**Kick-off: string-riding bowed instrument**

A sound-art workshop wants a set of robotic instruments for a long exhibition hall. Each one is a carriage that hangs on a single taut steel wire, drives along it and bows it, so the wire is both track and string. It must hear its own note, compare it with a pitch that it remembers, move and try again, with nobody attending.

We build five this year. The workshop will make and look after them with plain machines and hand tools. Cost matters moderately: a middle-priced product, with no money for elaborate tooling.

Targets:

- The wires span 10 m between walls. At least 8 m must be usable travel, at 50 mm/s or more.
- Notes from 20 Hz to 500 Hz, each held for at least one second.
- The wall anchors take 150 N along the wire, with the instrument anywhere on it. The instrument may weigh up to 1.7 kg.
- It carries its own 7.2 V supply, runs four hours on a charge and trails no cable.
- Visitors walk below, so nothing may hang more than 400 mm under the wire. Neighbouring wires allow 750 mm to either side, moving parts included.
- It hangs upright unaided and swings no more than 20 degrees either way while playing.
- When it meets a wall, a stop or another instrument on its wire, it stops by itself and pushes with no more than 5 N.
- It goes on and comes off a wire that stays taut.
- The hall is dry and indoors, but its humidity changes with the weather. A day's change must not call for readjustment.

Choice of processes and suppliers is open.

The designer's answer:

**One wire as rail and string**

I start with the wire, because pitch, sag and anchor load all hang on it. I take 0.45 mm music wire strung to 75 N. At the brief's 1.7 kg (16.7 N) in mid-span it stretches and sags about 310 mm, and the tension rises to 16.7 × 10 / (4 × 0.31) = 135 N. The anchors allow 150 N. A thicker wire would be harder to start with a light bow.

Visitors walk below, though, and this wire breaks near 0.16 mm² × 2500 N/mm² = 400 N, only three times its load, while the saddle and rollers bend it at every pass. Safety above visitors is therefore missed so far. It takes a slack safety line on wall anchors of its own and a running tether, which the model below still lacks. I have yet to work out the line's height and slack over a wire that sags 310 mm, the pull of a catch on anchors and frame, and a path for the tether that clears bow, lift cord and belly through 20 degrees of swing. No instrument goes above visitors until the line has caught one above their heads in a drop test, and the drive is shown to pull the tether along.

The hardest climb is next to a wall, where nearly all the weight hangs on the short side. The pull along the wire is then W²/2T = 16.7² / (2 × 90) = 1.5 N, plus rolling drag. This small figure governs the drive.

The weight rests on two points 223 mm apart: a bridge that passes the string's vibration to a resonator, and a driven roller. The string sounds from the bridge to the left wall. A fixed notch as bridge would be simplest, but half the weight sliding at a friction of 0.2 costs 0.2 × 8.3 = 1.7 N, more than the climb itself. So the saddle is a hardened wheel with a 60 degree vee, running in two small ball bearings.

Two 20 mm rollers of hardened stainless steel pinch the wire and are geared together. An 11.4 N spring acts at 33.5 mm from the arm's pivot and the roller at 19 mm, which gives 11.4 × 33.5 / 19 = 20 N on the wire. At a friction of 0.15 the two contacts hold about 6 N. A small 6 V motor gives 0.6 mN m at 3200 rpm. Geared down 47.8 to 1 at 73%, that is 21 mN m, or 2.1 N at the groove, at 69 mm/s. There is no position sensor, since the instrument finds its place by ear. The shorted motor and its gearing are the only brake. At rest only their friction keeps the carriage from creeping downhill during a note. That isn't shown; if it creeps, the drive needs a holding brake.

**Hanging upright**

With the bow and its motor above the wire, something heavy must hang below. The battery could sit on the frame with short leads, but I estimate the centre of mass at 49 mm below the wire for 1.46 kg, which is 72 kg mm. The battery group, 0.25 kg at 256 mm, supplies 64 of that. On the frame it would leave almost no righting force. It therefore hangs on a bent keel of 6 × 1 mm stainless tube, whose foot is swung back 10 degrees to trim the roll. The board hangs on the same tube.

The bow shifts weight sideways as it plays. With 60 g moved 230 mm off centre, at the stroke's end, the tilt is 0.135 / (14.3 × 0.049) = 0.19 rad, or 11 degrees. I add no damper. Instead the controller runs each stroke evenly for whole roll periods of 1.3 s, 250 mm a period at most, then rests for at least one. The swing should stay within 13 degrees, but only while that timing is kept.

**A bow that presses by its own weight**

The robot's weight kinks the wire, so at the hair it stands 4.5 to 6.6 mm above a straight line, depending on the position. If a motor set the hair's height rigidly, the wire's stiffness, about 100 N / 84 mm = 1.2 N/mm, would turn that 2.1 mm into 2.5 N of error. I want about 0.8 N. So the bow sits on a rocker that falls onto the string by its own weight, with the bow motor behind the pivot as counterweight. A small geared stepper only lifts, by a cord to a mast. It offers 0.10 N m at the pivot, against 0.84 × 0.056 = 0.047 N m needed.

The hinge lies parallel to the stroke, so the sliding bow keeps its 56 mm lever. At the ends of the stroke its weight acts about 230 mm to the side and loads two pivot bearings, 10 mm between centres, with about 14 N each. In a plain bush that would cost 2 × 14 × 0.2 × 3 / 56 = 0.3 N at the hair, too much out of 0.8. Ball bearings it is.

The bow is an 8 × 0.5 mm aluminium tube between grooved brass rollers. Drive cord and hair pull on opposite sides: 40 N × 15 mm equals 30 N × 20 mm, so the tube stays straight. Their 70 N compares with a buckling load of about 160 N. The cord takes a full turn round a 12 mm capstan. I prefer it to a rack, which would add weight along the whole tube. The gear motor gives 4.5 N and 300 mm/s. A 2.4 N/mm spring under the hair's nut absorbs changes of humidity: 3 mm of growth costs 7 N of the 30.

Cams on the tube open a switch 21 mm before the rubber stops. I estimate braking at 13 mm.

**Sound box and feeler**

The resonator is about 400 × 185 × 100 mm: a nearly flat belly and a deep bowl, butted under glass tape. A spruce bar behind the bridge stiffens the thin belly. Three rubber mounts keep the box off the frame. The one below the wire is a gate, held by one screw, and a taut wire enters there when the instrument is hung.

A sliding rod with a flag at each end runs the length of the carriage, centred by springs of 0.4 N/mm together. It trips a switch after 5 mm of its 11 mm travel. With a rod of 502 mm the battery would stand 81 mm beyond the right flag and meet the wall first. So the rod is 622 mm long, and that flag leads the battery by 39 mm. Beside the wall the wire slopes by 16.7 / (2 × 90) = 0.093, which brings the battery, about 260 mm lower than the flag, 24 mm nearer. With the flag's 11 mm of travel, 4 mm remain.

**Making five**

At this volume nothing pays for an injection mould. The frame is 4 mm aluminium plate, milled in its plane. Even if its 10 mm lower strip alone carried the bending, the left mounts' 6 N × 163 mm to the centre of mass = 980 N mm gives only 15 MPa. Pins, rollers and bushes are turned, gears hobbed, and brackets and flags cut by laser and bent. The shells are PETG sheet, about 1 mm thick, drawn hot over raised tools, which asks for 3 degrees of draft. Laying up laminate would need tools too, and curing besides, for no gain here. Motors, bearings, switches, cells and connectors are bought.

No two plugs on the board are alike, so no lead fits a wrong socket. The rocker's leads cross near its pivot with slack, and waxed thread takes the pull off the solder joints. The end switches are normally closed, so a broken lead blocks a motor just as a tripped switch does.

I assemble pins and rollers on the frame first, then gears, feeler and motors, then the rocker, the bow, the keel with board and battery holder, the resonator, and last the plugs and cells. To remove a finished bow, the cord, the two lower guide rollers and the plates with the rubber stops must come off. That is a nuisance I accept.

**Verdicts**

- Travel: met, 10 m less the 664 mm from flag to flag, 9.3 m.
- Speed: not shown yet. The drive gives 69 mm/s at 2.1 N. At 1.46 kg the climb takes 1.1 N, which leaves 1.0 N for rolling drag and tether, both to be measured. At the full 1.7 kg there would be little margin.
- Pitch: the sounding length runs from 213 mm to 9.55 m, which gives at least 575 Hz down to about 14 Hz. Met by length; loudness at the low end is to be tested. Beyond about 4.5 m the bow must slow down, to as little as 50 mm/s.
- Hearing its note: an electret microphone sits in foam on the frame. Its amplifier, the controller that remembers the pitch and the motor drivers aren't in the model yet; the board has only regulator and sockets, and needs its circuit before release. How surely it matches a pitch is to be tested.
- Note length: the stroke lasts 1.3 s, which meets the target if the string speaks at once; for the lowest notes that is to be tested.
- Anchor load: met for one instrument, about 125 N at the expected mass and 135 N at 1.7 kg, both at mid-span. Missed for two of 1.7 kg that meet there: 16.7 × 4.67 / 0.41 = 190 N. That takes stronger anchors or one instrument to a wire; I have yet to ask the workshop which.
- Mass: budgeted at 1.2 kg. My later sum with solid PETG shells is nearer 1.46 kg. Within 1.7 kg either way, but over my own budget. The board's missing parts and the tether must fit in the last 0.24 kg.
- Supply: six AA cells give 7.2 V and 2 Ah. Four hours holds if the mean current stays under 0.5 A; to be tested.
- Depth below the wire: met, 294 mm when level and slightly more where the wire slopes.
- Safety above visitors: missed, until the safety line and its tether are worked out and tested.
- Side reach: met, 563 mm at the stroke's end.
- Hanging upright and swing: the keel's foot trims the roll, and I estimate 13 degrees of swing; both to be tested.
- Contact force: 0.4 × 7.5 mm plus 1.2 N of friction is 4.2 N if it brakes in 2.5 mm; to be tested. At either wall a flag touches first, and another instrument's flag crosses it. A stop on the wire must reach at least 45 mm out, since the loaded wire rises up to 21 mm above its drawn line at the right flag; a smaller one can miss that flag and take up to 6 N. Its size is still to be agreed.
- Fitting to a taut wire: met, with gate and keeper open and the pinch backed off.
- Humidity: to be tested.
- Plain machines: missed in part. Hobbing, hardening, grinding and laser cutting may have to be bought in, if the workshop agrees.
- Cost: not costed; a priced parts list must come before release.

design.py (build123d, millimetres) builds the pieces and their assembly, and ends with product, the parts list, where each made piece names the folder of its shop programs. Its other words: bodies: what moves as one, the first standing still; joins: how the copies of a body hold; joints: a tree, each at 0 in the pose drawn; holds_by: the pair that keeps a setting, or hand, or load; stops: copies that meet at the end of a range; couples: gears, screws, belts and cables; followers: pushed along until they touch; springs: their two ends; cables: drawn only; order: each copy with the way it comes from, and how far; show: about six seconds of the product at work; stands: false if it is held, hung or bolted down; mounted: what a wall, door or bench holds; bends: pressed aside as the other moves; yearly: how many are made in a year; spec: the ratings, loads, sizes and flows of such a product; turn: leaves its place by turning; drives: what moves each axis; tools: tool points with their payload. Part 1 of 4:

FILE: design.py
"""String-riding monochord: a carriage that hangs on a steel wire, drives along it and bows it."""

from collections import namedtuple
from functools import cache
from math import acos, asin, atan2, cos, degrees, dist, pi, radians, sin, tan

from build123d import *


# Places are (x, z) or (x, y, z): x along the wire from the frame's bow end, y and z from the wire's axis.
WIRE_D = 0.45  # music wire, light enough for the rocker's weight to bow any length. Strung to 75 N, it carries 100 as drawn and 125 with the robot at mid-span
WIRE_SPAN, LEFT_WALL = 10000, -700  # between the walls of the hall; the length from the left wall to the saddle sounds, here at 187 Hz
ROLL, ROLL_PERIOD = 25, 1.3  # the swing about the wire and its seconds
# The controller runs each stroke evenly for whole roll periods, 250 mm a period at most, and then rests for one or more. No harmonic pumps the swing, which stays within 13 degrees.
WIRE_FROM, WIRE_TO = -320, 600  # the length of the span that is drawn; straight, where the robot's weight kinks it at bridge and roller and raises it 4.5 to 6.6 at the hair

# Fits and threads. Set screws, cord eyes and all screws without a lock nut go in with thread-locker.
PLAY = 0.05  # running fit
SLIP = 0.02  # hub that a screw holds on a shaft, or seat with retaining compound
PRESS = 0.03  # press fit between two made pieces
BOND = 0.06  # glued round seat
ROUGH_BOND = 0.15  # glued seat in a drawn tube or a laser-cut hole
EDGE = 0.3  # lead-in on every end and bore
PITCH = {1.6: 0.35, 2: 0.4, 2.5: 0.45, 3: 0.5, 4: 0.7, 6: 1}
CLEAR = {2: 2.2, 2.5: 2.7, 3: 3.2}
WIDE = 3.6  # M3 clearance where a piece is lined up before it is tightened
PILOT_PAST = 1.5  # tap drill beyond a blind thread
SINK_D = 6.8  # countersink for ISO 10642 M3
Bearing = namedtuple("Bearing", "bore d width land")
B683, B684, B686 = Bearing(3, 7, 3, 4.3), Bearing(4, 9, 4, 5.6), Bearing(6, 13, 5, 8.2)
BEARING_SEAT = B684.d + SLIP
PIN_D, PIN_SHOULDER, PIN_SEAT, PIN_HEAD_D, PIN_HEAD, PIN_TIP = 4, 6, 7, 9, 1, 1.2  # axle pins, seated in reamed holes of the frame
ECLIP_GROOVE, ECLIP_GROOVE_W, ECLIP_D, ECLIP_T, ECLIP_MOUTH = 3.2, 0.65, 7, 0.6, 2.7  # DIN 6799 3.2
Turned = namedtuple("Turned", "outside inside start", defaults=((), 0))  # (diameter, length) steps up the axis

# Frame
FRAME_L, FRAME_T = 286, 4
FRAME_BACK = -9
FRAME_FRONT = FRAME_BACK - FRAME_T
FRAME_TOP, FRAME_LOW, FRAME_STEP = 30, -27, 20
NOSE_X, NOSE_H = 309, 8
CORNER_R = 2.5  # inside corners
WINDOWS = [(9, 84, -17, 15), (146, 176, -14, 19), (185, 213, -3, 16)]  # x from, x to, z from, z to; the last lightens the frame behind the lift plate
POCKET, POCKET_W, POCKET_R, POCKET_DEEP = (118, 5), 30, 5.5, 2.5  # it lightens the frame from behind, between the rails
RAIL = 6  # square stiffening rails
TOP_RAIL_X, TOP_RAIL_L, TOP_RAIL_Z = 96, 80, 25.5
LOW_RAIL_X, LOW_RAIL_L, LOW_RAIL_Z = 100, 148, -16
RAIL_END = 8  # screw from the rail's end
RAIL_SCREWS = [(x + s, z) for x, l, z in ((TOP_RAIL_X, TOP_RAIL_L, TOP_RAIL_Z), (LOW_RAIL_X, LOW_RAIL_L, LOW_RAIL_Z)) for s in (RAIL_END, l - RAIL_END)]

# Travel drive
ROLLER_X, ROLLER_RIM, ROLLER_W, ROLLER_GAP = 279, 20, 6, 0.2  # both drive rollers, and the gap that the wire leaves between their rims
GROOVE_R, GROOVE_DEEP = 0.5, (WIRE_D - ROLLER_GAP) / 2
ROLLER_D = ROLLER_RIM - 2 * GROOVE_DEEP
ROLLER_RECESS_D, ROLLER_RECESS = 14, 4  # it lightens the upper roller
ROLLER_Z = (ROLLER_D + WIRE_D) / 2
UPPER, LOWER = (ROLLER_X, ROLLER_Z), (ROLLER_X, -ROLLER_Z)
MODULE, BACKLASH = 0.5, 0.1
ROLLER_TEETH, WHEEL_TEETH, IDLER_TEETH, PINION_TEETH, MOTOR_TEETH = 40, 72, 48, 17, 12  # 47.8 to 1
MOTOR_SHIFT = 0.3
GEAR_W, PINION_W, MOTOR_PINION_W = 3, 4, 8
GEAR_SEAT, GEAR_SEAT_L, GEAR_COLLAR, GEAR_COLLAR_L = 12, 3.9, 14, 0.6  # the collar keeps each gear clear of the other roller
TRAIN_ANGLES = (184, 200, 168)  # wheel to second idler, to first idler, to motor
HOUSING_SEAT, HOUSING_D, HOUSING_L, LIP = 12, 16, 9, 1
SHOULDER_D = 5.4  # bears on the inner ring of a 684 only
LIP_D = 7  # bears on its outer ring only
WHEEL_BOSS_L, WHEEL_HUB_D, WHEEL_HUB_L = 3.6, 17, 5
WHEEL_HOLES, WHEEL_HOLE_D, WHEEL_HOLE_R = 10, 4.5, 13
WHEEL_RIM_D, WHEEL_RECESS, WHEEL_EYE_D, WHEEL_EYE = 32, 1.8, 10, 0.7  # the web lies back between rim and hub, and the hub's face round the shaft
WHEEL_L = WHEEL_BOSS_L + GEAR_W + WHEEL_HUB_L
WHEEL_SCREW = WHEEL_L - 3
WHEEL_Y = FRAME_BACK - HOUSING_L
FLAT_DEEP, FLAT_L = 0.5, 5  # flats for set screws
IDLER_SEAT, IDLER_SEAT_L, IDLER_RISE = 6.5, 3.8, 4
END_PLAY = 0.1
TRAVEL_PLATE_T, TRAVEL_PLATE_W, TRAVEL_SPACER, TRAVEL_POSTS = 2, 12, 10, 31
TRAVEL_MOTOR_Y = FRAME_FRONT - TRAVEL_SPACER - TRAVEL_PLATE_T
DOWEL_D, DOWEL_L, PLATE_DOWELS = 2, 16, [(-3.5, k * 11.5) for k in (-1, 1)]  # they set the first mesh's centres
DOWEL_SLOT = 0.6  # the upper dowel stands in a slot this much longer than wide, along the line to the lower one
CAN_D, CAN_L, CAN_BOSS, CAN_SCREWS, CAN_SHAFT, CAN_TAGS, CAN_TAG_L = 24.4, 12.3, 6, 17, 11, 16, 2.5  # size 300 motor


def toward(point, length, angle):
    return (point[0] + length * cos(radians(angle)), point[1] + length * sin(radians(angle)))


def tip_d(teeth, shift=0):
    return MODULE * (teeth + 2 + 2 * shift)


IDLER_2 = toward(UPPER, MODULE * (WHEEL_TEETH + PINION_TEETH) / 2, TRAIN_ANGLES[0])
IDLER_1 = toward(IDLER_2, MODULE * (IDLER_TEETH + PINION_TEETH) / 2, TRAIN_ANGLES[1])
TRAVEL_MOTOR = toward(IDLER_1, MODULE * ((IDLER_TEETH + MOTOR_TEETH) / 2 + MOTOR_SHIFT), TRAIN_ANGLES[2])
TRAVEL_SCREWS = [toward(TRAVEL_MOTOR, TRAVEL_POSTS / 2, a) for a in (90, 270)]
TRAVEL_DOWELS = [(TRAVEL_MOTOR[0] + x, TRAVEL_MOTOR[1] + z) for x, z in PLATE_DOWELS]

# Pinch arm, its spring and the wire guide
PINCH_PIVOT = (260, -ROLLER_Z)
PINCH_T, PINCH_ABOVE, PINCH_BELOW, PINCH_TAIL, PINCH_NOSE = 5.8, 3.6, 6.4, 4.5, 4
PINCH_BOSS_D, PINCH_BOSS_L = 7, 9.8
PINCH_Y = FRAME_FRONT - END_PLAY
PINCH_ARM = ROLLER_X - PINCH_PIVOT[0]
PINCH_HOLE = 7  # the stud's collar meets it when the rollers are open
PINCH_OPEN = degrees((PINCH_HOLE - SHOULDER_D) / 2 / PINCH_ARM)
ADJUSTER_X, ADJUSTER_Y, ADJUSTER_HOLE = 293.5, -16.2, 4.4
LUG_X, LUG_T = 289, 7
NOSE_SCREWS = [(299, 0), (304.5, 0)]
Spring = namedtuple("Spring", "wire outer coils free fitted")
PINCH_SPRING = Spring(0.8, 6.2, 7, 15, 12)  # 11 N, which is 20 N on the wire
GUIDE_X, GUIDE_FOOT, GUIDE_POST, GUIDE_H, GUIDE_REACH = 295, 3, 5, 10, 13.5
GUIDE_SLOT, GUIDE_RISE, GUIDE_PLAY = 5, 1.5, 1.2  # under the robot's weight the wire rises up to 3 in the slot
KEEPER_Y = 1.9

# Rocker, which carries the bow and lifts it
PIVOT = (28, 19)
LIFT, DIP = 9, 4  # degrees above and below the hair's touch on a straight wire; lifted, it clears the kinked wire by 2.3 or more
ARM_T, ARM_TOP, ARM_LOW, ARM_LUG_LOW, ARM_LUG_X, ARM_TAIL = 6, 28, 15, 9.5, 17, 50
ARM_BACK = FRAME_FRONT - 1
ARM_Y = ARM_BACK - ARM_T / 2
ARM_SCREWS_Z, ARM_THREAD, ARM_SEAT, ARM_SEAT_L = (18.5, 24.5), 7, 1, 20  # the arm's end sits in a groove of the guide plate
DOWN_STOP = toward(toward(PIVOT, 23.5, 180 + DIP), PIVOT[1] - ARM_LOW + 5.5 / 2, 270 + DIP)  # the head of an M3 cap screw under the arm
BUSH_D = 16
BUSH_SEAT, BUSH_RELIEF_D, BUSH_RELIEF, BUSH_LIP_D, BUSH_LIP = 15, 11, 0.4, 8.5, 0.8  # it holds two 686 bearings, and its shoulder bears on an outer ring only
PIVOT_FLANGE_D, PIVOT_FLANGE, PIVOT_SHOULDER_D, PIVOT_SHOULDER, PIVOT_SPACER = 12, 1.5, 8, 0.5, 5
PIVOT_THREAD, PIVOT_THREAD_L, PIVOT_RELIEF_D, PIVOT_RELIEF, PIVOT_SCREW = 6, 4, 4.6, 2, 4  # a nut draws the pin's flange onto the frame, and a screw clamps the inner rings
PIVOT_LOBE_W, PIVOT_LOBE_H = 12, 3.5  # the frame reaches into its window behind the arm
PIVOT_BEARING_Y = FRAME_FRONT - PIVOT_FLANGE - PIVOT_SHOULDER
PIVOT_SPAN = 2 * B686.width + PIVOT_SPACER
MAST_X, MAST_L, MAST_IN, MAST_HOOK_Z, FOOT_SCREW_X = 10, 50, 6, 66, 17.5
TAG_T, TAG_W, TAG_REACH, TAG_TURN = 0.5, 3, 10.5, 45  # it leads the lift cord behind the bow motor
LIFT_SPRING = Spring(0.3, 3, 40, 17, 25)  # 0.1 N a mm, which is 15 mm a newton at the hair
SHELF_X, SHELF_L, SHELF_W, SHELF_T, SHELF_TOP = 54, 36, 18, 6, 21.3
SHELF_STEP_L, FELT_T, FELT_L, FELT_W = 16, 2, 14, 10  # the felt lies in a step, where the bow motor's tail comes down
SHELF_SCREWS = [(SHELF_X + s, SHELF_TOP - SHELF_T / 2) for s in (5, 15)]

# Bow
BOW_X, BOW_NEAR, BOW_FAR = -28, -358, 238  # inner faces of the link plates
BOW_D, BOW_WALL, HAIR_DROP, CORD_RISE = 8, 0.5, 20, 15  # 30 N in the hair and 40 N in the cord keep the tube straight; it buckles at 160 N
HAIR_W, HAIR_T, HAIR_END_D, HAIR_FLARE = 8, 1, 3.5, 12
HAIR_Z = (WIRE_D + HAIR_T) / 2
BOW_Z = HAIR_Z + HAIR_DROP
CORD_Z, CORD_D = BOW_Z + CORD_RISE, 0.6  # both cords are braided aramid
LINK_L, LINK_W, LINK_T = 46, 10, 3
PLUG_D, PLUG_L, PLUG_SPIGOT, PLUG_THREAD = 9, 6, 10, 6
FERRULE_D, FERRULE_L, FERRULE_BORE_L, FERRULE_GAP = 5, 16, 7, 10
EYE_D, EYE_L, EYE_HOLE, EYE_AT, EYE_THREAD, EYE_GAP = 5, 12, 1.2, 10, 5, 9
HAIR_SPRING = Spring(0.9, 7, 12, 29.5, 17)  # 30 N, and 2.4 N for each mm that the hair grows or shrinks
HAIR_ROD_L, HAIR_ROD_IN = 45, 7  # its nut takes up 7.6 of stretch
CORD_SPRING, CORD_SCREW_L, CORD_WASHER = Spring(1, 7.5, 13, 32, 18), 35, 0.8  # 40 N, and 2.9 N less for each mm that the knots bed in; the knurled nut takes that up
CORD_TAKE_UP = EYE_GAP - 2.4  # until the eye's lock nut meets the link plate
CAM_D, CAM_L = 12.5, 21
HAIR_L = BOW_FAR - BOW_NEAR - 2 * (FERRULE_GAP + FERRULE_L - FERRULE_BORE_L)
TUBE_L = BOW_FAR - BOW_NEAR - 2 * PLUG_L

# Bow guide and bow drive
BOW_MOTOR_X, BOW_MOTOR_Y, CAPSTAN_D = 32.5, -27, 12  # the capstan over the cord's middle
BOW_MOTOR_Z = CORD_Z + CAPSTAN_D / 2
GEARBOX_D, GEARBOX_L, ADAPTER_L, BOW_CAN_L, GEARBOX_BOSS, GEARBOX_SCREWS, GEARBOX_SHAFT = 25, 21, 7, 31, 7, 17, 12
FELT_TOP = PIVOT[1] + (BOW_MOTOR_Z - CAN_D / 2 - PIVOT[1]) / cos(radians(LIFT)) - (SHELF_X + SHELF_L - PIVOT[0]) * tan(radians(LIFT))
SHELF_STEP = SHELF_TOP - FELT_TOP + FELT_T
BRACKET_T, BRACKET_W, BRACKET_X = 2, 27, 5
PLATE_X, PLATE_T, PLATE_L, PLATE_LOW, PLATE_TOP, PLATE_LUG_R = -17, 5, 80, 8, 34, 9.5
PLATE_BACK, PLATE_MIDDLE = PLATE_X + PLATE_T, PLATE_X + PLATE_T / 2
PLATE_WINDOW = (-44, -24, 12, 29)
PLATE_ENDS = (BOW_MOTOR_Y - PLATE_L / 2, BOW_MOTOR_Y + PLATE_L / 2)
PULLEY_D, PULLEY_W, PULLEY_ROOT, PULLEY_GROOVE_R, PULLEY_BASE = 10.5, 7, 8.6, BOW_D / 2 + 0.1, 48  # 5.9 above the hair, which gives 4 under the rocker's weight
PULLEY_OUT = PLATE_X - BOW_X
PULLEY_OFF = (BOW_D + PULLEY_ROOT + PLAY) / 2
PULLEYS = [(BOW_MOTOR_Y + i * PULLEY_BASE / 2, BOW_Z + k * PULLEY_OFF) for i in (-1, 1) for k in (-1, 1)]
STUD_D, STUD_THREAD_L, RELIEF_D, RELIEF_L = 6, 8, 2.2, 1.5
HORN_T, HORN_EYE, HORN_BORE, HORN_SCREWS_Z, HORN_THREAD = 2, 4, BOW_D + 0.8, (26.5, 31), 5
COLLAR_D, COLLAR_T = 14, 3
CAPSTAN_HUB_D, CAPSTAN_HUB_L, CAPSTAN_RIM, CAPSTAN_W = 10, 5, 14, 7
COUPLING_X, COUPLING_D, COUPLING_HUB, COUPLING_DISC, COUPLING_TENON = 25.5, 12, 5.5, 5, 3.5  # Oldham coupling, which takes 0.6 of offset
COUPLING_L = 2 * COUPLING_HUB + COUPLING_DISC
SHAFT_X, SHAFT_L = 14.5, 46.5
SWITCH_L, SWITCH_H, SWITCH_T, SWITCH_HOLES, SWITCH_PINS = 12.8, 6.5, 5.8, 6.5, 5.08  # subminiature lever switch
SWITCH_HINGE, SWITCH_PRESSED, SWITCH_SWING = (-5.4, 5.3), 6.1, 10.5  # a cam slides past and holds the lever between switching (6.4) and bottoming (5.8)
SWITCH_PIN_END, SWITCH_HOLE, SWITCH_SCREW = -5, 2, 1.6
SWITCH_SHEET, SWITCH_SET = 2.5, 1  # slots let each switch be set to its cam by this much each way
BOW_SWITCH_X, BOW_SWITCH_OUT = BOW_X + CAM_D / 2 + SWITCH_PRESSED, 28.5  # it switches 21 before the stop, and the bow brakes in 13
SWITCH_ARM_W, SWITCH_ARM_IN, SWITCH_ARM_SCREWS, SWITCH_ARM_THREAD = 10, 10, (2.4, 6.9), 4.5
SWITCH_ARM_Z = BOW_Z - SWITCH_T / 2
STROKE_SPARE = HORN_T + COLLAR_T + CAM_L + PLUG_L
STROKE = [PLATE_ENDS[1] + STROKE_SPARE - BOW_FAR, PLATE_ENDS[0] - STROKE_SPARE - BOW_NEAR]

# Lift drive
STEPPER, STEPPER_TURN = (193, 4), -45
STEPPER_D, STEPPER_L, STEPPER_OFFSET, STEPPER_EARS, STEPPER_EAR_T, STEPPER_BOSS, STEPPER_COVER = 28, 19, 8, 35, 0.8, 9, 17
DRUM = toward(STEPPER, STEPPER_OFFSET, STEPPER_TURN + 90)
EAR_SCREWS = [toward(STEPPER, k * STEPPER_EARS / 2, STEPPER_TURN) for k in (-1, 1)]
LIFT_PLATE_X, LIFT_PLATE_Z, LIFT_PLATE, LIFT_PLATE_T, LIFT_SPACER = 176, -16, 38, 2, 15
LIFT_PLATE_Y = FRAME_FRONT - LIFT_SPACER
FAIRLEAD, FAIRLEAD_EAR = (188, 31), 10
DRUM_ROOT, DRUM_RIM, DRUM_W, DRUM_GROOVE, DRUM_HUB_D, DRUM_HUB_L, DRUM_BORE, DRUM_KNOT = 26, 31, 4, 2, 11, 8, 5, 1.2

# Feeler
FEELER_Y, FEELER_Z, FEELER_D, FEELER_WALL = -17.5, -23, 5, 1
FEELER_X, FEELER_L, FEELER_TRAVEL = -136, 622, 11  # it switches after 5, and the carriage brakes in 2.5; the right flag leads the battery by 39, of which the wire's slope at the wall takes 24
STRIKER_X, STRIKER_W, STRIKER_BLOCK, STRIKER_TOP, STRIKER_LOW, TONGUE_TOP, TONGUE_L = 203, 12, 8.6, 3.9, -9, -0.5, 11.5
STRIKER_LIP, STRIKER_LIP_TOP = FRAME_FRONT - RAIL - END_PLAY - FEELER_Y, 10  # acetal, which slides dry on the rail and under the levers
ROD_GUIDE_D, ROD_GUIDE_L, ROD_GUIDE_EYE, ROD_GUIDE_THREAD = 8, 9, 5.2, 6  # each lines up on the rod before its nut is tightened
FEELER_SPRING = Spring(0.6, 6.6, 26, 82, 67)  # the pair returns 0.4 N a mm: 1.6 N where the switch resets, against 1.2 N of friction at most
ROD_GUIDES = [(14, FEELER_Z)] + [(STRIKER_X + k * (STRIKER_W / 2 + FEELER_SPRING.fitted + ROD_GUIDE_D / 2), FEELER_Z) for k in (-1, 1)]
NOTCH_TOP = -20
FEELER_SWITCH_OUT, FEELER_SWITCH_Z = 9, FEELER_Z + TONGUE_TOP + SWITCH_PRESSED
SWITCH_PLATE_L, SWITCH_PLATE_H, SWITCH_PLATE_SLOTS = 48, 9.5, 40
FLAG_T, FLAG_H, FLAG_TIP, FLAG_BASE, FLAG_L, FLAG_TAB, FLAG_LOW, FLAG_FOLD_L, FLAG_FOLD = 1, 43, 4, 17, 38, 8, 8, 22, 10
FLAG_SCREWS, FLAG_OUT = (26, 34), 21
TRAVEL = [LEFT_WALL - (FEELER_X - FLAG_OUT), LEFT_WALL + WIRE_SPAN - (FEELER_X + FEELER_L + FLAG_OUT)]  # until a flag touches

# Microphone
MIC, MIC_D, MIC_PLATE_T, MIC_PLATE_TAB, MIC_HOLE = (89, -1), 30, 1, 16, 4.5
MIC_FLANGE, MIC_BOSS_D, MIC_L, MIC_LEDGE, FOAM_D, FOAM_T, CAPSULE_D, CAPSULE_L = 1.5, 18, 9, 4, 14, 4, 9.7, 4.5
MIC_SCREWS = [toward((0, 0), 12.5, a) for a in (-55, 55)]

RIM = [(9, -25), (9, -70), (10, -115), (19, -163), (54, -186), (100, -173), (137, -126), (165, -59), (185, 7), (194, 70), (187, 130), (161, 182), (113, 211), (65, 210), (31, 186), (16, 143), (10, 76), (9, 25)]
RIM_MIDDLE = (98, 15)
BELLY_Y, BELLY_EDGE_Y, SKIRT_Y, BELLY_FLAT, BELLY_ARC, BELLY_WALL, BELLY_SECTIONS = 10, 19, 35, 0.62, 80, 1.1, 24
BOWL_DEEP, BOWL_FULL, BOWL_WALL = 74, 2.4, 1
TAPE_W, TAPE_T = 19, 0.25
DRAFT, GLUE_LINE, RIM_Y = 3, 0.1, 22  # the rim has its size at RIM_Y
SEAM_GAP = 0.15  # for the trimmed edges and their glue
POST_W, POST_T, POST_LOW, POST_L, SHORT_POST_L, SHORT_POST_TURN = 8, 6, -35, 65, 20, -11.5
LONG_POST_PINS, SHORT_POST_PINS, PIN_HOLE = (-29, 10), (-6.5, 6.5), 2.1  # side screws, whose tips place the posts on the skirt while the glue sets
MOUNTS, GATE = [(4.5, 20), (192.5, 21.5)], (4.5, -17)  # the gate is the mount below the wire: one screw opens it
MOUNT_SPACER, BUFFER_D, BUFFER_L = 20, 8, 8
BRIDGE_X, BRIDGE_Y, BRIDGE_W, BRIDGE_LOW, BRIDGE_TOP, PATCH_D, PATCH_T = 56, 2.8, 10, -5, 11, 24, 1
BRIDGE_T = BELLY_Y - PATCH_T - BRIDGE_Y
BRIDGE_SPIGOT, BRIDGE_SPIGOT_L, BRIDGE_BORE = 9, 2, 5.5  # through patch and belly
SADDLE_ROOT, SADDLE_RIM, SADDLE_W, SADDLE_VEE, SADDLE_FLAT = 4.4, 8.4, 4.6, 60, 0.15  # a grooved wheel that rolls on the wire and bears on it with both flanks
SADDLE_Z = (SADDLE_ROOT + WIRE_D) / 2
BAR_X, BAR_T, BAR_DEEP = 96.1, 3, 15  # a spruce bar from skirt to skirt under the bridge, which then stands on about 120 N a mm
BAR_SHOULDER = [(64, 0, 80), (80, 3.2, 20), (86, 7, 4), (86.3, BAR_DEEP)]  # from its middle, below the belly's flat, radius

# Keel and battery
KEEL_X, KEEL_OUT, KEEL_D, KEEL_WALL = 140, 11.5, 6, 1
KEEL_Y = FRAME_FRONT - KEEL_OUT
KEEL_TOP, KEEL_ARM, KEEL_TOP_R = 91, 67, 28
KEEL_KNEE, KEEL_KNEE_R, FOOT_RISE, FOOT_L = -212, 55, 6.5, 110
FOOT_SWING = 10  # the foot points back, so that the robot hangs upright
LOOP_HOLE, LOOP_AT = 2, 3
KEEL_POST_D, KEEL_POST_L, KEEL_POST_EYE = 10, 19.5, 6.4
KEEL_POSTS = [(KEEL_X, 17), (KEEL_X, -3)]
DOG_D, DOG_L, DOG_HOLE = 1.9, 1.5, 2  # dog points enter the keel, to keep the foot's swing, and the feeler rod
# Battery; places on it count from the end of the keel's foot
CLAMP_L, CLAMP_T, CLAMP_TOP, CLAMP_LOW, CLAMP_SLIT, CLAMP_BORE = 50, 9, 7, -20, 1, KEEL_D + SLIP
CLAMP_SCREWS = [(-36, -8), (-12, -8)]
CARRIER_T, CARRIER_START, CARRIER_TOP, CARRIER_LOW, CARRIER_TAB_LOW, JOGGLE_X, JOGGLE, CARRIER_END = 2.5, -44, 15, -42, CLAMP_LOW, 24, 16, 38
CARRIER_Z = -CLAMP_T / 2 - CARRIER_T
TOGGLE, TOGGLE_HOLE = (10.5, 7), 6.2
CELL_BOARD_X, CELL_BOARD_Y, CELL_BOARD_L, CELL_BOARD_H = 28, -13, 134, 58  # its left end and its middle line
CELL_BOARD_SCREWS = [(5, -20), (5, 20)]
CELLS, FIRST_CELL, CELL_PITCH, CELL_D, CELL_L = 6, 26, 18, 14.3, 50.3  # AA
CLIP_T, CLIP_GRIP, CLIP_W, CLIP_JAW, CLIP_L = 0.4, 0.15, 6, 7, 11
CLIP_SPAN, CLIP_BOSS_D, CLIP_BOSS_L, CLIP_FOLD = 49, 4, 0.9, 2  # the contacts at rest; IEC R6 cells are 49.2 to 50.5 long
FUSE, FUSE_L = (14.5, -14), 24
LEAD_PADS = [(13, 25.5), (17.5, 25.5)]  # plus, minus

# Board; places on it count from its upper left corner
BOARD, BOARD_L, BOARD_H, BOARD_T = (132, -70), 160, 54, 1.6
BOARD_POSTS = [(KEEL_X - BOARD[0], -v) for v in (4.5, 49.5)]
SINK_X, SINK_BASE, SINK_L, SINK_H, FINS, FIN_T, FIN_PITCH = 154, 5.5, 19, 20, 10, 1.6, 5.6
SINK_SCREWS = [(SINK_X + SINK_BASE / 2, y) for _, y in BOARD_POSTS]
SINK_THREAD, REGULATOR_HOLE_Z, REGULATOR_BACK = 7, 15.8, 3.15  # TO-220
BOARD_RAIL_W, BOARD_RAIL_T, BOARD_RAIL_DROP = 10, 3, 1.5
BOARD_RAIL_SCREWS = [(u, BOARD_POSTS[1][1]) for u in (38, 98)]
Series = namedtuple("Series", "pitch ends width high top")  # a header's length beyond its outer pins, its width and height, and the top of the plug in it
PH, XH, VH = Series(2, 3.9, 4.5, 6, 8), Series(2.5, 4.9, 5.8, 7, 9.8), Series(3.96, 3.9, 6.8, 3.2, 16.5)  # JST
SHROUD, SOCKET_FLOOR = 0.8, 2  # PH and XH
VH_DRILL = 1.7  # JST VH
VH_BACK, VH_POST, VH_POST_TOP, VH_LOCK_W, VH_LOCK_T, VH_LOCK_TOP = 2, 1.14, 10.9, 5.5, 1.7, 9.4  # its posts stand free before a lock wall
Socket = namedtuple("Socket", "series ways at turn", defaults=(0,))
SOCKETS = {  # no two are alike, so each lead fits its own only; the travel motor's middle way is empty
    "battery": Socket(VH, 2, (20, -42.5), 180), "travel": Socket(XH, 3, (47.5, -6)), "bow": Socket(XH, 2, (19, -6)),
    "microphone": Socket(PH, 2, (19.5, -14)), "lift": Socket(XH, 5, (32.5, -14)), "switches": Socket(XH, 6, (32.5, -6))}

# Harness
SUPPLY_D, MOTOR_LEAD_D, SIGNAL_D, TWIST = 1.6, 1.2, 0.9, 28
BAND, BAND_Y, LANE = [(170, -62), (171, -42), (166, -5), (163, 20)], -31, 1.4  # the leads rise side by side

UP = (Align.CENTER, Align.CENTER, Align.MIN)
DOWN = (Align.CENTER, Align.CENTER, Align.MAX)


# Sketches and cutters that several pieces use

def outline(*corners):
    """A polygon, anticlockwise; a third number rounds that corner."""
    with BuildSketch() as sketch:
        Polygon(*[c[:2] for c in corners], align=None)
        for x, y, *radius in corners:
            if radius:
                fillet(sketch.vertices().sort_by_distance((x, y))[0], radius[0])
    return sketch.sketch


def window(x0, x1, y0, y1, radius=CORNER_R):
    return outline((x0, y0, radius), (x1, y0, radius), (x1, y1, radius), (x0, y1, radius))


def step_points(steps, start, way):
    """(r, z) along the steps of an outside (way 1) or a bore (way -1), with ends and outer corners broken."""
    points, z = [], start
    for k, (d, length) in enumerate(steps):
        before = steps[k - 1][0] if k else None
        after = steps[k + 1][0] if k + 1 < len(steps) else None
        for other, at, into in ((before, z, 1), (after, z + length, -1)):
            broken = other is None or way > 0 and d - other >= 2.5 * EDGE
            corner = [(d / 2 - way * EDGE, at), (d / 2, at + into * EDGE)] if broken else [(d / 2, at)]
            points += corner[::into]
        z += length
    return points


def half_section(piece):
    outside = step_points(piece.outside, piece.start, 1)
    bottom, top = outside[0][1], outside[-1][1]
    inside = step_points(piece.inside, piece.start, -1) if piece.inside else [(0, bottom), (0, top)]
    with BuildSketch(Plane.XZ) as sketch:
        Polygon(*outside, *inside[::-1], align=None)
    return sketch.sketch


def round_groove(root_d, radius, z):
    with BuildSketch(Plane.XZ) as sketch:
        with Locations((root_d / 2 + radius, z)):
            Circle(radius)
    return sketch.sketch


def tooth_gaps(teeth, z, shift=0):
    """The gaps of a 20 degree involute gear, with a tooth on +x."""
    pitch, press = MODULE * teeth / 2, radians(20)
    base, root, over = pitch * cos(press), pitch - (1.25 - shift) * MODULE, tip_d(teeth, shift) / 2 + 0.15
    half = (pi * MODULE / 2 - 2 * shift * MODULE * tan(press) + BACKLASH) / 2 / pitch
    involute = lambda r: tan(a := acos(min(base / r, 1))) - a
    side = lambda r, k: toward((0, 0), r, k * degrees(half + involute(r) - involute(pitch)))
    foot = max(base, root)
    with BuildSketch() as gap:
        with BuildLine():
            for k in (-1, 1):
                ThreePointArc(side(foot, k), side((2 * foot + over) / 3, k), side(over, k))
            Line(side(over, -1), side(over, 1))
            Polyline(*[side(r, -1) for r in sorted({foot, root}, reverse=True)], *[side(r, 1) for r in sorted({foot, root})])
        make_face()
    with BuildSketch(Plane.XY.offset(z)) as gaps:
        with PolarLocations(0, teeth, 180 / teeth):
            add(gap.sketch)
    return gaps.sketch


@cache
def blind_thread(d, depth):
    """A tapped hole down from z = 0, with its tap drill beyond."""
    core, end = (d - PITCH[d]) / 2, depth + PILOT_PAST
    with BuildPart() as hole:
        with BuildSketch(Plane.XZ):
            Polygon((0, 0), (0, -end - core * tan(radians(31))), (core, -end), (core, -depth), (d / 2, -depth), (d / 2, 0), align=None)
        revolve(axis=Axis.Z)
    return hole.part


def facing(point, way):
    """A place on a face that looks that way."""
    return Location(Plane(origin=point, z_dir=way))


def on_top(points, z):
    return [(x, y, z) for x, y in points]


def coil(spring):
    # The room that the coils take at the fitted length
    with BuildPart() as tube:
        with BuildSketch():
            Circle(spring.outer / 2)
            Circle(spring.outer / 2 - spring.wire, mode=Mode.SUBTRACT)
        extrude(amount=spring.fitted)
    return tube.part


# Frame

FRAME_PINS = [PINCH_PIVOT, IDLER_1, IDLER_2]
FRAME_M3 = [DOWN_STOP, GATE, *TRAVEL_SCREWS, *EAR_SCREWS]
FRAME_SWITCH_SCREWS = [(STRIKER_X + k * SWITCH_PLATE_SLOTS / 2, FEELER_SWITCH_Z) for k in (-1, 1)]
FRAME_M2 = FRAME_SWITCH_SCREWS + [(MIC[0] + x, MIC[1] + z) for x, z in MIC_SCREWS]
FRAME_CLEAR = [*RAIL_SCREWS, *SHELF_SCREWS, *KEEL_POSTS]


def bow_window():
    """Its top edge dips round the rocker's pin."""
    x0, x1, low, top = WINDOWS[0]
    half, dip = PIVOT_LOBE_W / 2, PIVOT_LOBE_H
    lobe = [(PIVOT[0] + x, top - z) for x, z in ((half + dip, 0), (half, dip), (-half, dip), (-half - dip, 0))]
    return outline(*[(*corner, CORNER_R) for corner in ((x0, low), (x1, low), (x1, top), *lobe, (x0, top))])


def frame_pocket():
    with BuildSketch() as pocket:
        with Locations(POCKET):
            RectangleRounded(POCKET_W, POCKET_W, POCKET_R)
    return pocket.sketch


def make_frame():
    notch, lobe = STRIKER_W / 2 + FEELER_TRAVEL, FRAME_STEP - ROLLER_Z
    step = TRAVEL_MOTOR[0] + 6
    with BuildPart() as frame:
        extrude(outline(
            (0, FRAME_LOW, 1), (STRIKER_X - notch, FRAME_LOW), (STRIKER_X - notch, NOTCH_TOP, CORNER_R), (STRIKER_X + notch, NOTCH_TOP, CORNER_R),
            (STRIKER_X + notch, FRAME_LOW), (FRAME_L, FRAME_LOW, 1), (FRAME_L, -NOSE_H / 2, CORNER_R), (NOSE_X, -NOSE_H / 2, 1), (NOSE_X, NOSE_H / 2, 1),
            (ROLLER_X + lobe, NOSE_H / 2, CORNER_R), (ROLLER_X + lobe, FRAME_STEP, lobe), (step + 10, FRAME_STEP, 6), (step, FRAME_TOP, 6),
            (6, FRAME_TOP, 2), (0, FRAME_TOP - 5, 2)), FRAME_T)
        for opening in (bow_window(), *[window(*sides) for sides in WINDOWS[1:]]):
            extrude(opening, FRAME_T, mode=Mode.SUBTRACT)
        extrude(frame_pocket(), POCKET_DEEP, mode=Mode.SUBTRACT)
        for d, places in ((3, FRAME_M3), (2, FRAME_M2), (DOWEL_D, TRAVEL_DOWELS), (CLEAR[3], FRAME_CLEAR + ROD_GUIDES), (CLEAR[2.5], NOSE_SCREWS), (MIC_HOLE, [MIC]), (PINCH_HOLE, [LOWER])):
            with Locations(*on_top(places, FRAME_T)):
                Hole(d / 2)
        with Locations(*on_top(MOUNTS, FRAME_T)):
            CounterSinkHole(CLEAR[3] / 2, SINK_D / 2, counter_sink_angle=90)
        with Locations((*UPPER, FRAME_T)):
            CounterSinkHole(HOUSING_SEAT / 2, HOUSING_SEAT / 2 + EDGE, counter_sink_angle=90)
        with Locations((*PIVOT, FRAME_T), *[facing((*at, 0), (0, 0, -1)) for at in FRAME_PINS]):
            CounterSinkHole(PIN_SEAT / 2, PIN_SEAT / 2 + EDGE, counter_sink_angle=90)
    return frame.part


def rail(length):
    with BuildPart() as bar:
        Box(length, RAIL, RAIL, align=(Align.MIN, Align.CENTER, Align.MIN))
        with Locations((RAIL_END, 0, RAIL), (length - RAIL_END, 0, RAIL)):
            Hole(3 / 2)
    return bar.part


def make_top_rail():
    return rail(TOP_RAIL_L)


def make_low_rail():
    return rail(LOW_RAIL_L)


def make_shelf():
    with BuildPart() as shelf:
        Box(SHELF_L, SHELF_T, SHELF_W, align=(Align.MIN, Align.CENTER, Align.MIN))
        with Locations((SHELF_L, SHELF_T / 2)):
            Box(SHELF_STEP_L, SHELF_STEP, SHELF_W, align=(Align.MAX, Align.MAX, Align.MIN), mode=Mode.SUBTRACT)
        with Locations(*[facing((x - SHELF_X, 0, 0), (0, 0, -1)) for x, _ in SHELF_SCREWS]):
            add(blind_thread(3, ARM_THREAD), mode=Mode.SUBTRACT)
    return shelf.part


def make_felt_pad():
    with BuildPart() as pad:
        with BuildSketch():
            RectangleRounded(FELT_L, FELT_W, 1)
        extrude(amount=FELT_T)
    return pad.part


# Travel drive

BEARING_HOUSING = Turned([(HOUSING_SEAT - SLIP, FRAME_T), (HOUSING_D, HOUSING_L - FRAME_T)], [(LIP_D, LIP), (BEARING_SEAT, HOUSING_L - LIP)])
UPPER_SHAFT_L = 2 * B684.width + WHEEL_L
ROLLER_STEPS = [(ROLLER_RIM, ROLLER_W), (GEAR_COLLAR, GEAR_COLLAR_L), (GEAR_SEAT + PRESS, GEAR_SEAT_L)]
GEAR_OUT = ROLLER_W / 2 + GEAR_COLLAR_L
UPPER_ROLLER = Turned([*ROLLER_STEPS, (SHOULDER_D, LIP - FRAME_BACK - GEAR_OUT - GEAR_SEAT_L), (B684.bore, UPPER_SHAFT_L)], start=-ROLLER_W / 2)
LOWER_ROLLER = Turned(ROLLER_STEPS, [(LIP_D, LIP), (BEARING_SEAT, ROLLER_W + GEAR_COLLAR_L + GEAR_SEAT_L - LIP)], -ROLLER_W / 2)
LOWER_BEARING_Y = ROLLER_W / 2 - LIP
PINCH_STUD = Turned([(B684.bore - SLIP, 2 * B684.width), (SHOULDER_D, LOWER_BEARING_Y - 2 * B684.width - PINCH_Y), (PIN_D + PRESS, PINCH_T)])
ROLLER_GEAR = Turned([(tip_d(ROLLER_TEETH), GEAR_W)], [(GEAR_SEAT, GEAR_W)])
WHEEL = Turned([(SHOULDER_D, WHEEL_BOSS_L), (tip_d(WHEEL_TEETH), GEAR_W), (WHEEL_HUB_D, WHEEL_HUB_L)], [(B684.bore + SLIP, WHEEL_L)])
IDLER_PINION = Turned([(IDLER_SEAT + 2 * PRESS, IDLER_SEAT_L), (tip_d(PINION_TEETH), PINION_W)], [(PIN_D, IDLER_SEAT_L + PINION_W)])  # its seat is knurled for the acetal gear
IDLER_GEAR = Turned([(tip_d(IDLER_TEETH), GEAR_W)], [(IDLER_SEAT, GEAR_W)])


def axle_pin(hub, rise=0):
    """Pressed in from behind up to its head, with z = 0 on the frame's front; an E-clip keeps the hub on it."""
    shoulder = [(PIN_SHOULDER, rise)] if rise else []
    journal = (PIN_D - PLAY, hub + END_PLAY + ECLIP_GROOVE_W + PIN_TIP)
    return Turned([(PIN_HEAD_D, PIN_HEAD), (PIN_SEAT + PRESS, FRAME_T + END_PLAY), *shoulder, journal], start=-PIN_HEAD - FRAME_T)


def clip_groove(pin):
    """Where it starts and ends along the pin."""
    end = pin.start + sum(length for _, length in pin.outside) - PIN_TIP
    return end - ECLIP_GROOVE_W, end


SHORT_IDLER_PIN, LONG_IDLER_PIN, PINCH_PIN = axle_pin(IDLER_SEAT_L + PINION_W), axle_pin(IDLER_SEAT_L + PINION_W, IDLER_RISE), axle_pin(PINCH_BOSS_L)


def make_bearing_housing():
    with BuildPart() as housing:
        revolve(half_section(BEARING_HOUSING), Axis.Z)
    return housing.part


def make_upper_roller():
    end = step_points(UPPER_ROLLER.outside, UPPER_ROLLER.start, 1)[-1][1]
    with BuildPart() as roller:
        revolve(half_section(UPPER_ROLLER), Axis.Z)
        revolve(round_groove(ROLLER_D, GROOVE_R, 0), Axis.Z, mode=Mode.SUBTRACT)
        with Locations((0, B684.bore / 2 - FLAT_DEEP, end)):
            Box(B684.bore, 1, FLAT_L, align=(Align.CENTER, Align.MIN, Align.MAX), mode=Mode.SUBTRACT)
        with Locations(facing((0, 0, UPPER_ROLLER.start), (0, 0, -1))):
            Hole(ROLLER_RECESS_D / 2, ROLLER_RECESS)
    return roller.part


def make_lower_roller():
    with BuildPart() as roller:
        revolve(half_section(LOWER_ROLLER), Axis.Z)
        revolve(round_groove(ROLLER_D, GROOVE_R, 0), Axis.Z, mode=Mode.SUBTRACT)
    return roller.part


def make_roller_gear():
    with BuildPart() as gear:
        revolve(half_section(ROLLER_GEAR), Axis.Z)
        extrude(tooth_gaps(ROLLER_TEETH, 0), GEAR_W, dir=(0, 0, 1), mode=Mode.SUBTRACT)
    return gear.part


def make_wheel():
    with BuildPart() as wheel:
        revolve(half_section(WHEEL), Axis.Z)
        extrude(tooth_gaps(WHEEL_TEETH, WHEEL_BOSS_L), GEAR_W, dir=(0, 0, 1), mode=Mode.SUBTRACT)
        with BuildSketch(Plane.XY.offset(WHEEL_L - WHEEL_HUB_L)):
            Circle(WHEEL_RIM_D / 2)
            Circle(WHEEL_HUB_D / 2, mode=Mode.SUBTRACT)
        extrude(amount=-WHEEL_RECESS, mode=Mode.SUBTRACT)
        with Locations((0, 0, WHEEL_L)):
            Hole(WHEEL_EYE_D / 2, WHEEL_EYE)
        with PolarLocations(WHEEL_HOLE_R, WHEEL_HOLES):
            Hole(WHEEL_HOLE_D / 2)
        with Locations(facing((0, WHEEL_HUB_D / 2, WHEEL_SCREW), (0, 1, 0))):
            Cylinder(3 / 2, WHEEL_HUB_D / 2, align=DOWN, mode=Mode.SUBTRACT)
    return wheel.part


def make_idler_pinion():
    with BuildPart() as pinion:
        revolve(half_section(IDLER_PINION), Axis.Z)
        extrude(tooth_gaps(PINION_TEETH, IDLER_SEAT_L), PINION_W, dir=(0, 0, 1), mode=Mode.SUBTRACT)
    return pinion.part


def make_idler_gear():
    with BuildPart() as gear:
        revolve(half_section(IDLER_GEAR), Axis.Z)
        extrude(tooth_gaps(IDLER_TEETH, 0), GEAR_W, dir=(0, 0, 1), mode=Mode.SUBTRACT)
    return gear.part


def grooved_pin(steps):
    with BuildPart() as pin:
        revolve(half_section(steps), Axis.Z)
        with BuildSketch(Plane.XZ):
            with Locations((ECLIP_GROOVE / 2, clip_groove(steps)[0])):
                Rectangle(PIN_D, ECLIP_GROOVE_W, align=(Align.MIN, Align.MIN))
        revolve(axis=Axis.Z, mode=Mode.SUBTRACT)
    return pin.part


def make_short_idler_pin():
    return grooved_pin(SHORT_IDLER_PIN)


def make_long_idler_pin():
    return grooved_pin(LONG_IDLER_PIN)


def make_pinch_pin():
    return grooved_pin(PINCH_PIN)


def travel_plate_blank():
    with BuildSketch() as blank:
        SlotOverall(TRAVEL_POSTS + 9, TRAVEL_PLATE_W, rotation=90)
        for d, apart in ((CLEAR[2], CAN_SCREWS), (CLEAR[3], TRAVEL_POSTS)):
            with GridLocations(0, apart, 1, 2):
                Circle(d / 2, mode=Mode.SUBTRACT)
    return blank.sketch


TRAVEL_PLATE_FITS = [(CAN_BOSS + PLAY, (0, 0)), (DOWEL_D + SLIP, PLATE_DOWELS[0])]


def dowel_slot():
    with BuildSketch() as slot:
        with Locations(PLATE_DOWELS[1]):
            SlotCenterToCenter(DOWEL_SLOT, DOWEL_D + SLIP, rotation=90)
    return slot.sketch


def make_travel_plate():
    with BuildPart() as plate:
        extrude(travel_plate_blank(), TRAVEL_PLATE_T)
        for d, at in TRAVEL_PLATE_FITS:
            with Locations(at):
                Hole(d / 2)
        extrude(dowel_slot(), TRAVEL_PLATE_T, mode=Mode.SUBTRACT)
    return plate.part


PINCH_REACH = ADJUSTER_X - PINCH_PIVOT[0]


def make_pinch_arm():
    with BuildPart() as arm:
        extrude(window(-PINCH_TAIL, PINCH_REACH + PINCH_NOSE, -PINCH_BELOW, PINCH_ABOVE, 1), PINCH_T)
        Cylinder(PINCH_BOSS_D / 2, PINCH_BOSS_L, align=UP)
        with Locations((0, 0, PINCH_BOSS_L)):
            CounterSinkHole(PIN_D / 2, PIN_D / 2 + EDGE, counter_sink_angle=90)
        with Locations(facing((PINCH_ARM, 0, 0), (0, 0, -1))):
            CounterSinkHole(PIN_D / 2, PIN_D / 2 + EDGE, counter_sink_angle=90)
        with Locations(facing((PINCH_REACH, PINCH_ABOVE, PINCH_Y - ADJUSTER_Y), (0, 1, 0))):
            Hole(3 / 2)
    return arm.part


def make_pinch_stud():
    with BuildPart() as stud:
        revolve(half_section(PINCH_STUD), Axis.Z)
    return stud.part


def make_spring_lug():
    with BuildPart() as lug:
        extrude(window(0, NOSE_X - LUG_X, -NOSE_H / 2, NOSE_H / 2, 1), LUG_T)
        with Locations(*[(x - LUG_X, z, LUG_T) for x, z in NOSE_SCREWS]):
            Hole(2.5 / 2)
        with Locations(facing((ADJUSTER_X - LUG_X, NOSE_H / 2, FRAME_FRONT - ADJUSTER_Y), (0, 1, 0))):
            Hole(ADJUSTER_HOLE / 2)
    return lug.part


def make_pinch_spring():
    return coil(PINCH_SPRING)


GUIDE_L = NOSE_X + GUIDE_POST - GUIDE_X


def make_wire_guide():
    post = GUIDE_L - GUIDE_POST
    with BuildPart() as guide:
        extrude(outline((0, 0), (GUIDE_L, 0), (GUIDE_L, GUIDE_REACH), (post, GUIDE_REACH), (post, GUIDE_FOOT, 2), (0, GUIDE_FOOT)), GUIDE_H)
        with Locations((post, -FRAME_BACK - GUIDE_PLAY, GUIDE_H / 2)):
            Box(GUIDE_POST, GUIDE_REACH, GUIDE_SLOT, align=(Align.MIN, Align.MIN, Align.CENTER), mode=Mode.SUBTRACT)
        with Locations(*[facing((x - GUIDE_X, GUIDE_FOOT, GUIDE_H / 2 - GUIDE_RISE), (0, 1, 0)) for x, _ in NOSE_SCREWS]):
            Hole(CLEAR[2.5] / 2)
        with Locations((post + GUIDE_POST / 2, KEEPER_Y - FRAME_BACK, GUIDE_H)):
            Hole(2 / 2)
    return guide.part


# Rocker and bow drive

ARM_END = PLATE_BACK - ARM_SEAT
BUSH_BORE_L = ARM_BACK - PIVOT_BEARING_Y + PIVOT_SPAN
ROCKER_BUSH = Turned([(BUSH_SEAT - SLIP, ARM_T), (BUSH_D, BUSH_BORE_L + BUSH_RELIEF + BUSH_LIP - ARM_T)], [(B686.d + SLIP, BUSH_BORE_L), (BUSH_RELIEF_D, BUSH_RELIEF), (BUSH_LIP_D, BUSH_LIP)])
ROCKER_PIN = Turned([(PIVOT_THREAD, PIVOT_THREAD_L), (PIVOT_RELIEF_D, PIVOT_RELIEF), (PIN_SEAT - SLIP, FRAME_T - PIVOT_RELIEF), (PIVOT_FLANGE_D, PIVOT_FLANGE), (PIVOT_SHOULDER_D, PIVOT_SHOULDER),
                     (B686.bore - SLIP, PIVOT_SPAN - END_PLAY)], start=-FRAME_T - PIVOT_THREAD_L)
BEARING_SPACER = Turned([(PIVOT_SHOULDER_D, PIVOT_SPACER)], [(B686.bore, PIVOT_SPACER)])
ROLLER_STUD = Turned([(3, STUD_THREAD_L - RELIEF_L), (RELIEF_D, RELIEF_L), (STUD_D, PULLEY_OUT - 4), (B683.land - 0.1, 4 - PULLEY_W / 2 + LIP), (B683.bore - SLIP, 2 * B683.width)], start=-STUD_THREAD_L)
GUIDE_ROLLER = Turned([(PULLEY_D, PULLEY_W)], [(5.5, LIP), (B683.d + SLIP, PULLEY_W - LIP)], -PULLEY_W / 2)
CAPSTAN = Turned([(CAPSTAN_HUB_D, CAPSTAN_HUB_L), (CAPSTAN_RIM, CAPSTAN_W)], [(B684.bore + SLIP, CAPSTAN_HUB_L + CAPSTAN_W)], -CAPSTAN_HUB_L - CAPSTAN_W / 2)

CAPSTAN_SCREW = -(CAPSTAN_HUB_L + CAPSTAN_W) / 2
SHAFT_FLATS = (SHAFT_X - COUPLING_X + COUPLING_L - COUPLING_HUB / 2, SHAFT_X - BOW_X + CAPSTAN_SCREW)


def make_rocker_arm():
    with BuildPart() as arm:
        extrude(outline((ARM_END, ARM_LOW), (ARM_LUG_X - 3, ARM_LOW, 4), (ARM_LUG_X, ARM_LUG_LOW, 2), (ARM_TAIL, ARM_LUG_LOW, 2), (ARM_TAIL, ARM_TOP, 2), (ARM_END, ARM_TOP)), ARM_T)
        with Locations((*PIVOT, ARM_T)):
            CounterSinkHole(BUSH_SEAT / 2, BUSH_SEAT / 2 + EDGE, counter_sink_angle=90)
        with Locations(*[facing((ARM_END, z, ARM_T / 2), (-1, 0, 0)) for z in ARM_SCREWS_Z]):
            add(blind_thread(2.5, ARM_THREAD), mode=Mode.SUBTRACT)
        with Locations(*[facing((x, ARM_TOP, ARM_T / 2), (0, 1, 0)) for x in (MAST_X, FOOT_SCREW_X)]):
            add(blind_thread(3, ARM_THREAD), mode=Mode.SUBTRACT)
    return arm.part


def make_rocker_bush():
    with BuildPart() as bush:
        revolve(half_section(ROCKER_BUSH), Axis.Z)
    return bush.part


def make_rocker_pin():
    with BuildPart() as pin:
        revolve(half_section(ROCKER_PIN), Axis.Z)
        with Locations(pin.faces().sort_by(Axis.Z)[-1].center()):
            add(blind_thread(PIVOT_SCREW, ARM_THREAD), mode=Mode.SUBTRACT)
    return pin.part


def make_bearing_spacer():
    with BuildPart() as spacer:
        revolve(half_section(BEARING_SPACER), Axis.Z)
    return spacer.part


PLATE_ARM_SCREWS = [(ARM_Y, z) for z in ARM_SCREWS_Z]
PLATE_SWITCH_SCREWS = [y - k * s for y, k in zip(PLATE_ENDS, (-1, 1)) for s in SWITCH_ARM_SCREWS]


def arm_seat():
    with BuildSketch(Plane.XY.offset(PLATE_T)) as seat:
        with Locations((ARM_Y, (ARM_LOW + ARM_TOP) / 2)):
            SlotOverall(ARM_SEAT_L, ARM_T + PLAY, rotation=90)
    return seat.sketch


def make_guide_plate():
    (near, far), lug, top, notch = PLATE_ENDS, PLATE_LUG_R, BOW_MOTOR_Z + PLATE_LUG_R, SWITCH_ARM_IN + CORNER_R
    with BuildPart() as plate:
        extrude(outline((near, SWITCH_ARM_Z), (near + notch, SWITCH_ARM_Z, CORNER_R), (near + notch, PLATE_LOW, 1), (far - notch, PLATE_LOW, 1), (far - notch, SWITCH_ARM_Z, CORNER_R), (far, SWITCH_ARM_Z),
                        (far, PLATE_TOP), (BOW_MOTOR_Y + lug, PLATE_TOP, 4), (BOW_MOTOR_Y + lug, top, lug - 0.5), (BOW_MOTOR_Y - lug, top, lug - 0.5), (BOW_MOTOR_Y - lug, PLATE_TOP, 4), (near, PLATE_TOP)), PLATE_T)
        extrude(window(*PLATE_WINDOW), PLATE_T, mode=Mode.SUBTRACT)
        extrude(arm_seat(), -ARM_SEAT, mode=Mode.SUBTRACT)
        with Locations((BOW_MOTOR_Y, BOW_MOTOR_Z, PLATE_T)):
            CounterSinkHole(HOUSING_SEAT / 2, HOUSING_SEAT / 2 + EDGE, counter_sink_angle=90)
        for d, places in ((CLEAR[3], PULLEYS[::2]), (WIDE, PULLEYS[1::2]), (CLEAR[2.5], PLATE_ARM_SCREWS)):
            with Locations(*on_top(places, PLATE_T)):
                Hole(d / 2)
        with Locations(*[facing((y, z, PLATE_T / 2), (k, 0, 0)) for y, k in zip(PLATE_ENDS, (-1, 1)) for z in HORN_SCREWS_Z]):
            add(blind_thread(2, HORN_THREAD), mode=Mode.SUBTRACT)
        with Locations(*[facing((y, SWITCH_ARM_Z, PLATE_T / 2), (0, -1, 0)) for y in PLATE_SWITCH_SCREWS]):
            add(blind_thread(2, SWITCH_ARM_THREAD), mode=Mode.SUBTRACT)
    return plate.part


HORN_SCREWS = [(PLATE_MIDDLE, z) for z in HORN_SCREWS_Z]


def make_guide_horn():
    """Its ring round the tube carries the stop collar, and its eye on the cord keeps the bow upright."""
    low, top = HORN_SCREWS_Z[0] - 3, CORD_Z + 6
    with BuildPart() as horn:
        with BuildSketch():
            add(outline((BOW_X - 3, low), (PLATE_BACK + 1, low, 1), (PLATE_BACK + 1, PLATE_TOP, 1), (PLATE_X - 3, PLATE_TOP, 2), (BOW_X - 0.5, top, 2), (BOW_X - 8, top, 2)))
            with Locations((BOW_X, BOW_Z)):
                Circle(COLLAR_D / 2)
                Circle(HORN_BORE / 2, mode=Mode.SUBTRACT)
            with Locations((BOW_X, CORD_Z)):
                Circle((HORN_EYE + ROUGH_BOND) / 2, mode=Mode.SUBTRACT)
            with Locations(*HORN_SCREWS):
                Circle(CLEAR[2] / 2, mode=Mode.SUBTRACT)
        extrude(amount=HORN_T)
    return horn.part


def make_stop_collar():
    with BuildPart() as collar:
        with BuildSketch():
            Circle(COLLAR_D / 2)
            Circle(HORN_BORE / 2, mode=Mode.SUBTRACT)
        extrude(amount=COLLAR_T)
    return collar.part


SWITCH_ARM_HOLES = [(BOW_SWITCH_X - PLATE_MIDDLE, BOW_SWITCH_OUT + k * SWITCH_HOLES / 2) for k in (-1, 1)]


def switch_arm_blank():
    """Along y from the guide plate's end."""
    with BuildSketch() as blank:
        add(window(-SWITCH_ARM_W / 2, SWITCH_ARM_W / 2, -SWITCH_ARM_IN, BOW_SWITCH_OUT + SWITCH_L / 2, 1))
        with Locations(*[(0, -s) for s in SWITCH_ARM_SCREWS]):
            SlotCenterToCenter(2 * SWITCH_SET, CLEAR[2], mode=Mode.SUBTRACT)
    return blank.sketch


def make_switch_arm():
    with BuildPart() as arm:
        extrude(switch_arm_blank(), SWITCH_SHEET)
        with Locations(*SWITCH_ARM_HOLES):
            Hole(SWITCH_SCREW / 2)
    return arm.part


def make_roller_stud():
    with BuildPart() as stud:
        revolve(half_section(ROLLER_STUD), Axis.Z)
    return stud.part


def make_guide_roller():
    with BuildPart() as roller:
        revolve(half_section(GUIDE_ROLLER), Axis.Z)
        revolve(round_groove(PULLEY_ROOT, PULLEY_GROOVE_R, 0), Axis.Z, mode=Mode.SUBTRACT)
    return roller.part


BRACKET_FOOT = BOW_MOTOR_X - BRACKET_X
BRACKET_RISE = BOW_MOTOR_Z - ARM_TOP
BRACKET_SCREWS = [(x - BOW_MOTOR_X, ARM_Y - BOW_MOTOR_Y) for x in (MAST_X, FOOT_SCREW_X)]


def bend_section(centre, radius, thickness, quadrant):
    """A quarter ring: the section of a right-angled bend."""
    with BuildSketch(Plane.XZ) as sketch:
        with Locations(centre):
            Circle(radius + thickness)
            Circle(radius, mode=Mode.SUBTRACT)
            Rectangle(2 * radius + thickness, 2 * radius + thickness, align=quadrant, mode=Mode.INTERSECT)
    return sketch.sketch


def bracket_foot():
    root, half = -2 * BRACKET_T, BRACKET_W / 2
    with BuildSketch() as foot:
        add(outline((-BRACKET_FOOT, half, 2), (-BRACKET_FOOT, half - 9, 2), (root - 6, -half, 2), (root, -half), (root, half)))
        with Locations(*BRACKET_SCREWS):
            Circle(CLEAR[3] / 2, mode=Mode.SUBTRACT)
    return foot.sketch


def bracket_upright():
    """From the end of the bend along x."""
    rise = BRACKET_RISE - 2 * BRACKET_T
    with BuildSketch() as upright:
        Rectangle(rise, BRACKET_W, align=(Align.MIN, Align.CENTER))
        with Locations((rise, 0)):
            Circle(BRACKET_W / 2)
            Circle(GEARBOX_BOSS / 2 + 0.1, mode=Mode.SUBTRACT)
            with GridLocations(0, GEARBOX_SCREWS, 1, 2):
                Circle(CLEAR[3] / 2, mode=Mode.SUBTRACT)
        Rectangle(BRACKET_W, BRACKET_W, align=(Align.MAX, Align.CENTER), mode=Mode.SUBTRACT)
    return upright.sketch


def make_motor_bracket():
    t = BRACKET_T
    with BuildPart() as bracket:
        extrude(bracket_foot(), t)
        extrude(bend_section((-2 * t, 2 * t), t, t, (Align.MIN, Align.MAX)), BRACKET_W / 2, both=True)
        extrude(Plane(origin=(0, 0, 2 * t), x_dir=(0, 0, 1), z_dir=(-1, 0, 0)) * bracket_upright(), t)
    return bracket.part


def make_capstan():
    with BuildPart() as capstan:
        revolve(half_section(CAPSTAN), Axis.Z)
        revolve(round_groove(CAPSTAN_D - CORD_D, PULLEY_GROOVE_R, 0), Axis.Z, mode=Mode.SUBTRACT)
        with Locations(facing((0, CAPSTAN_HUB_D / 2, CAPSTAN_SCREW), (0, 1, 0))):
            Cylinder(3 / 2, CAPSTAN_HUB_D / 2, align=DOWN, mode=Mode.SUBTRACT)
    return capstan.part


def make_capstan_shaft():
    with BuildPart() as shaft:
        Cylinder((B684.bore - SLIP) / 2, SHAFT_L, align=UP)
        with Locations(*[(0, B684.bore / 2 - FLAT_DEEP, z) for z in SHAFT_FLATS]):
            Box(B684.bore, 1, FLAT_L - 1, align=(Align.CENTER, Align.MIN, Align.CENTER), mode=Mode.SUBTRACT)
    return shaft.part


# Bow

BOW_PLUG = Turned([(BOW_D - 2 * BOW_WALL - ROUGH_BOND, PLUG_SPIGOT), (PLUG_D, PLUG_L)], start=-PLUG_SPIGOT - PLUG_L)
FERRULE = Turned([(FERRULE_D, FERRULE_L)], [(3, FERRULE_L - FERRULE_BORE_L), (HAIR_END_D, FERRULE_BORE_L)])
CORD_EYE = Turned([(EYE_D, EYE_L)], start=-EYE_L)
SWITCH_CAM = Turned([(CAM_D, CAM_L)], [(BOW_D + ROUGH_BOND, CAM_L)], -PLUG_L - CAM_L)


def make_bow_tube():
    with BuildPart() as tube:
        with BuildSketch():
            Circle(BOW_D / 2)
            Circle(BOW_D / 2 - BOW_WALL, mode=Mode.SUBTRACT)
        extrude(amount=TUBE_L)
    return tube.part
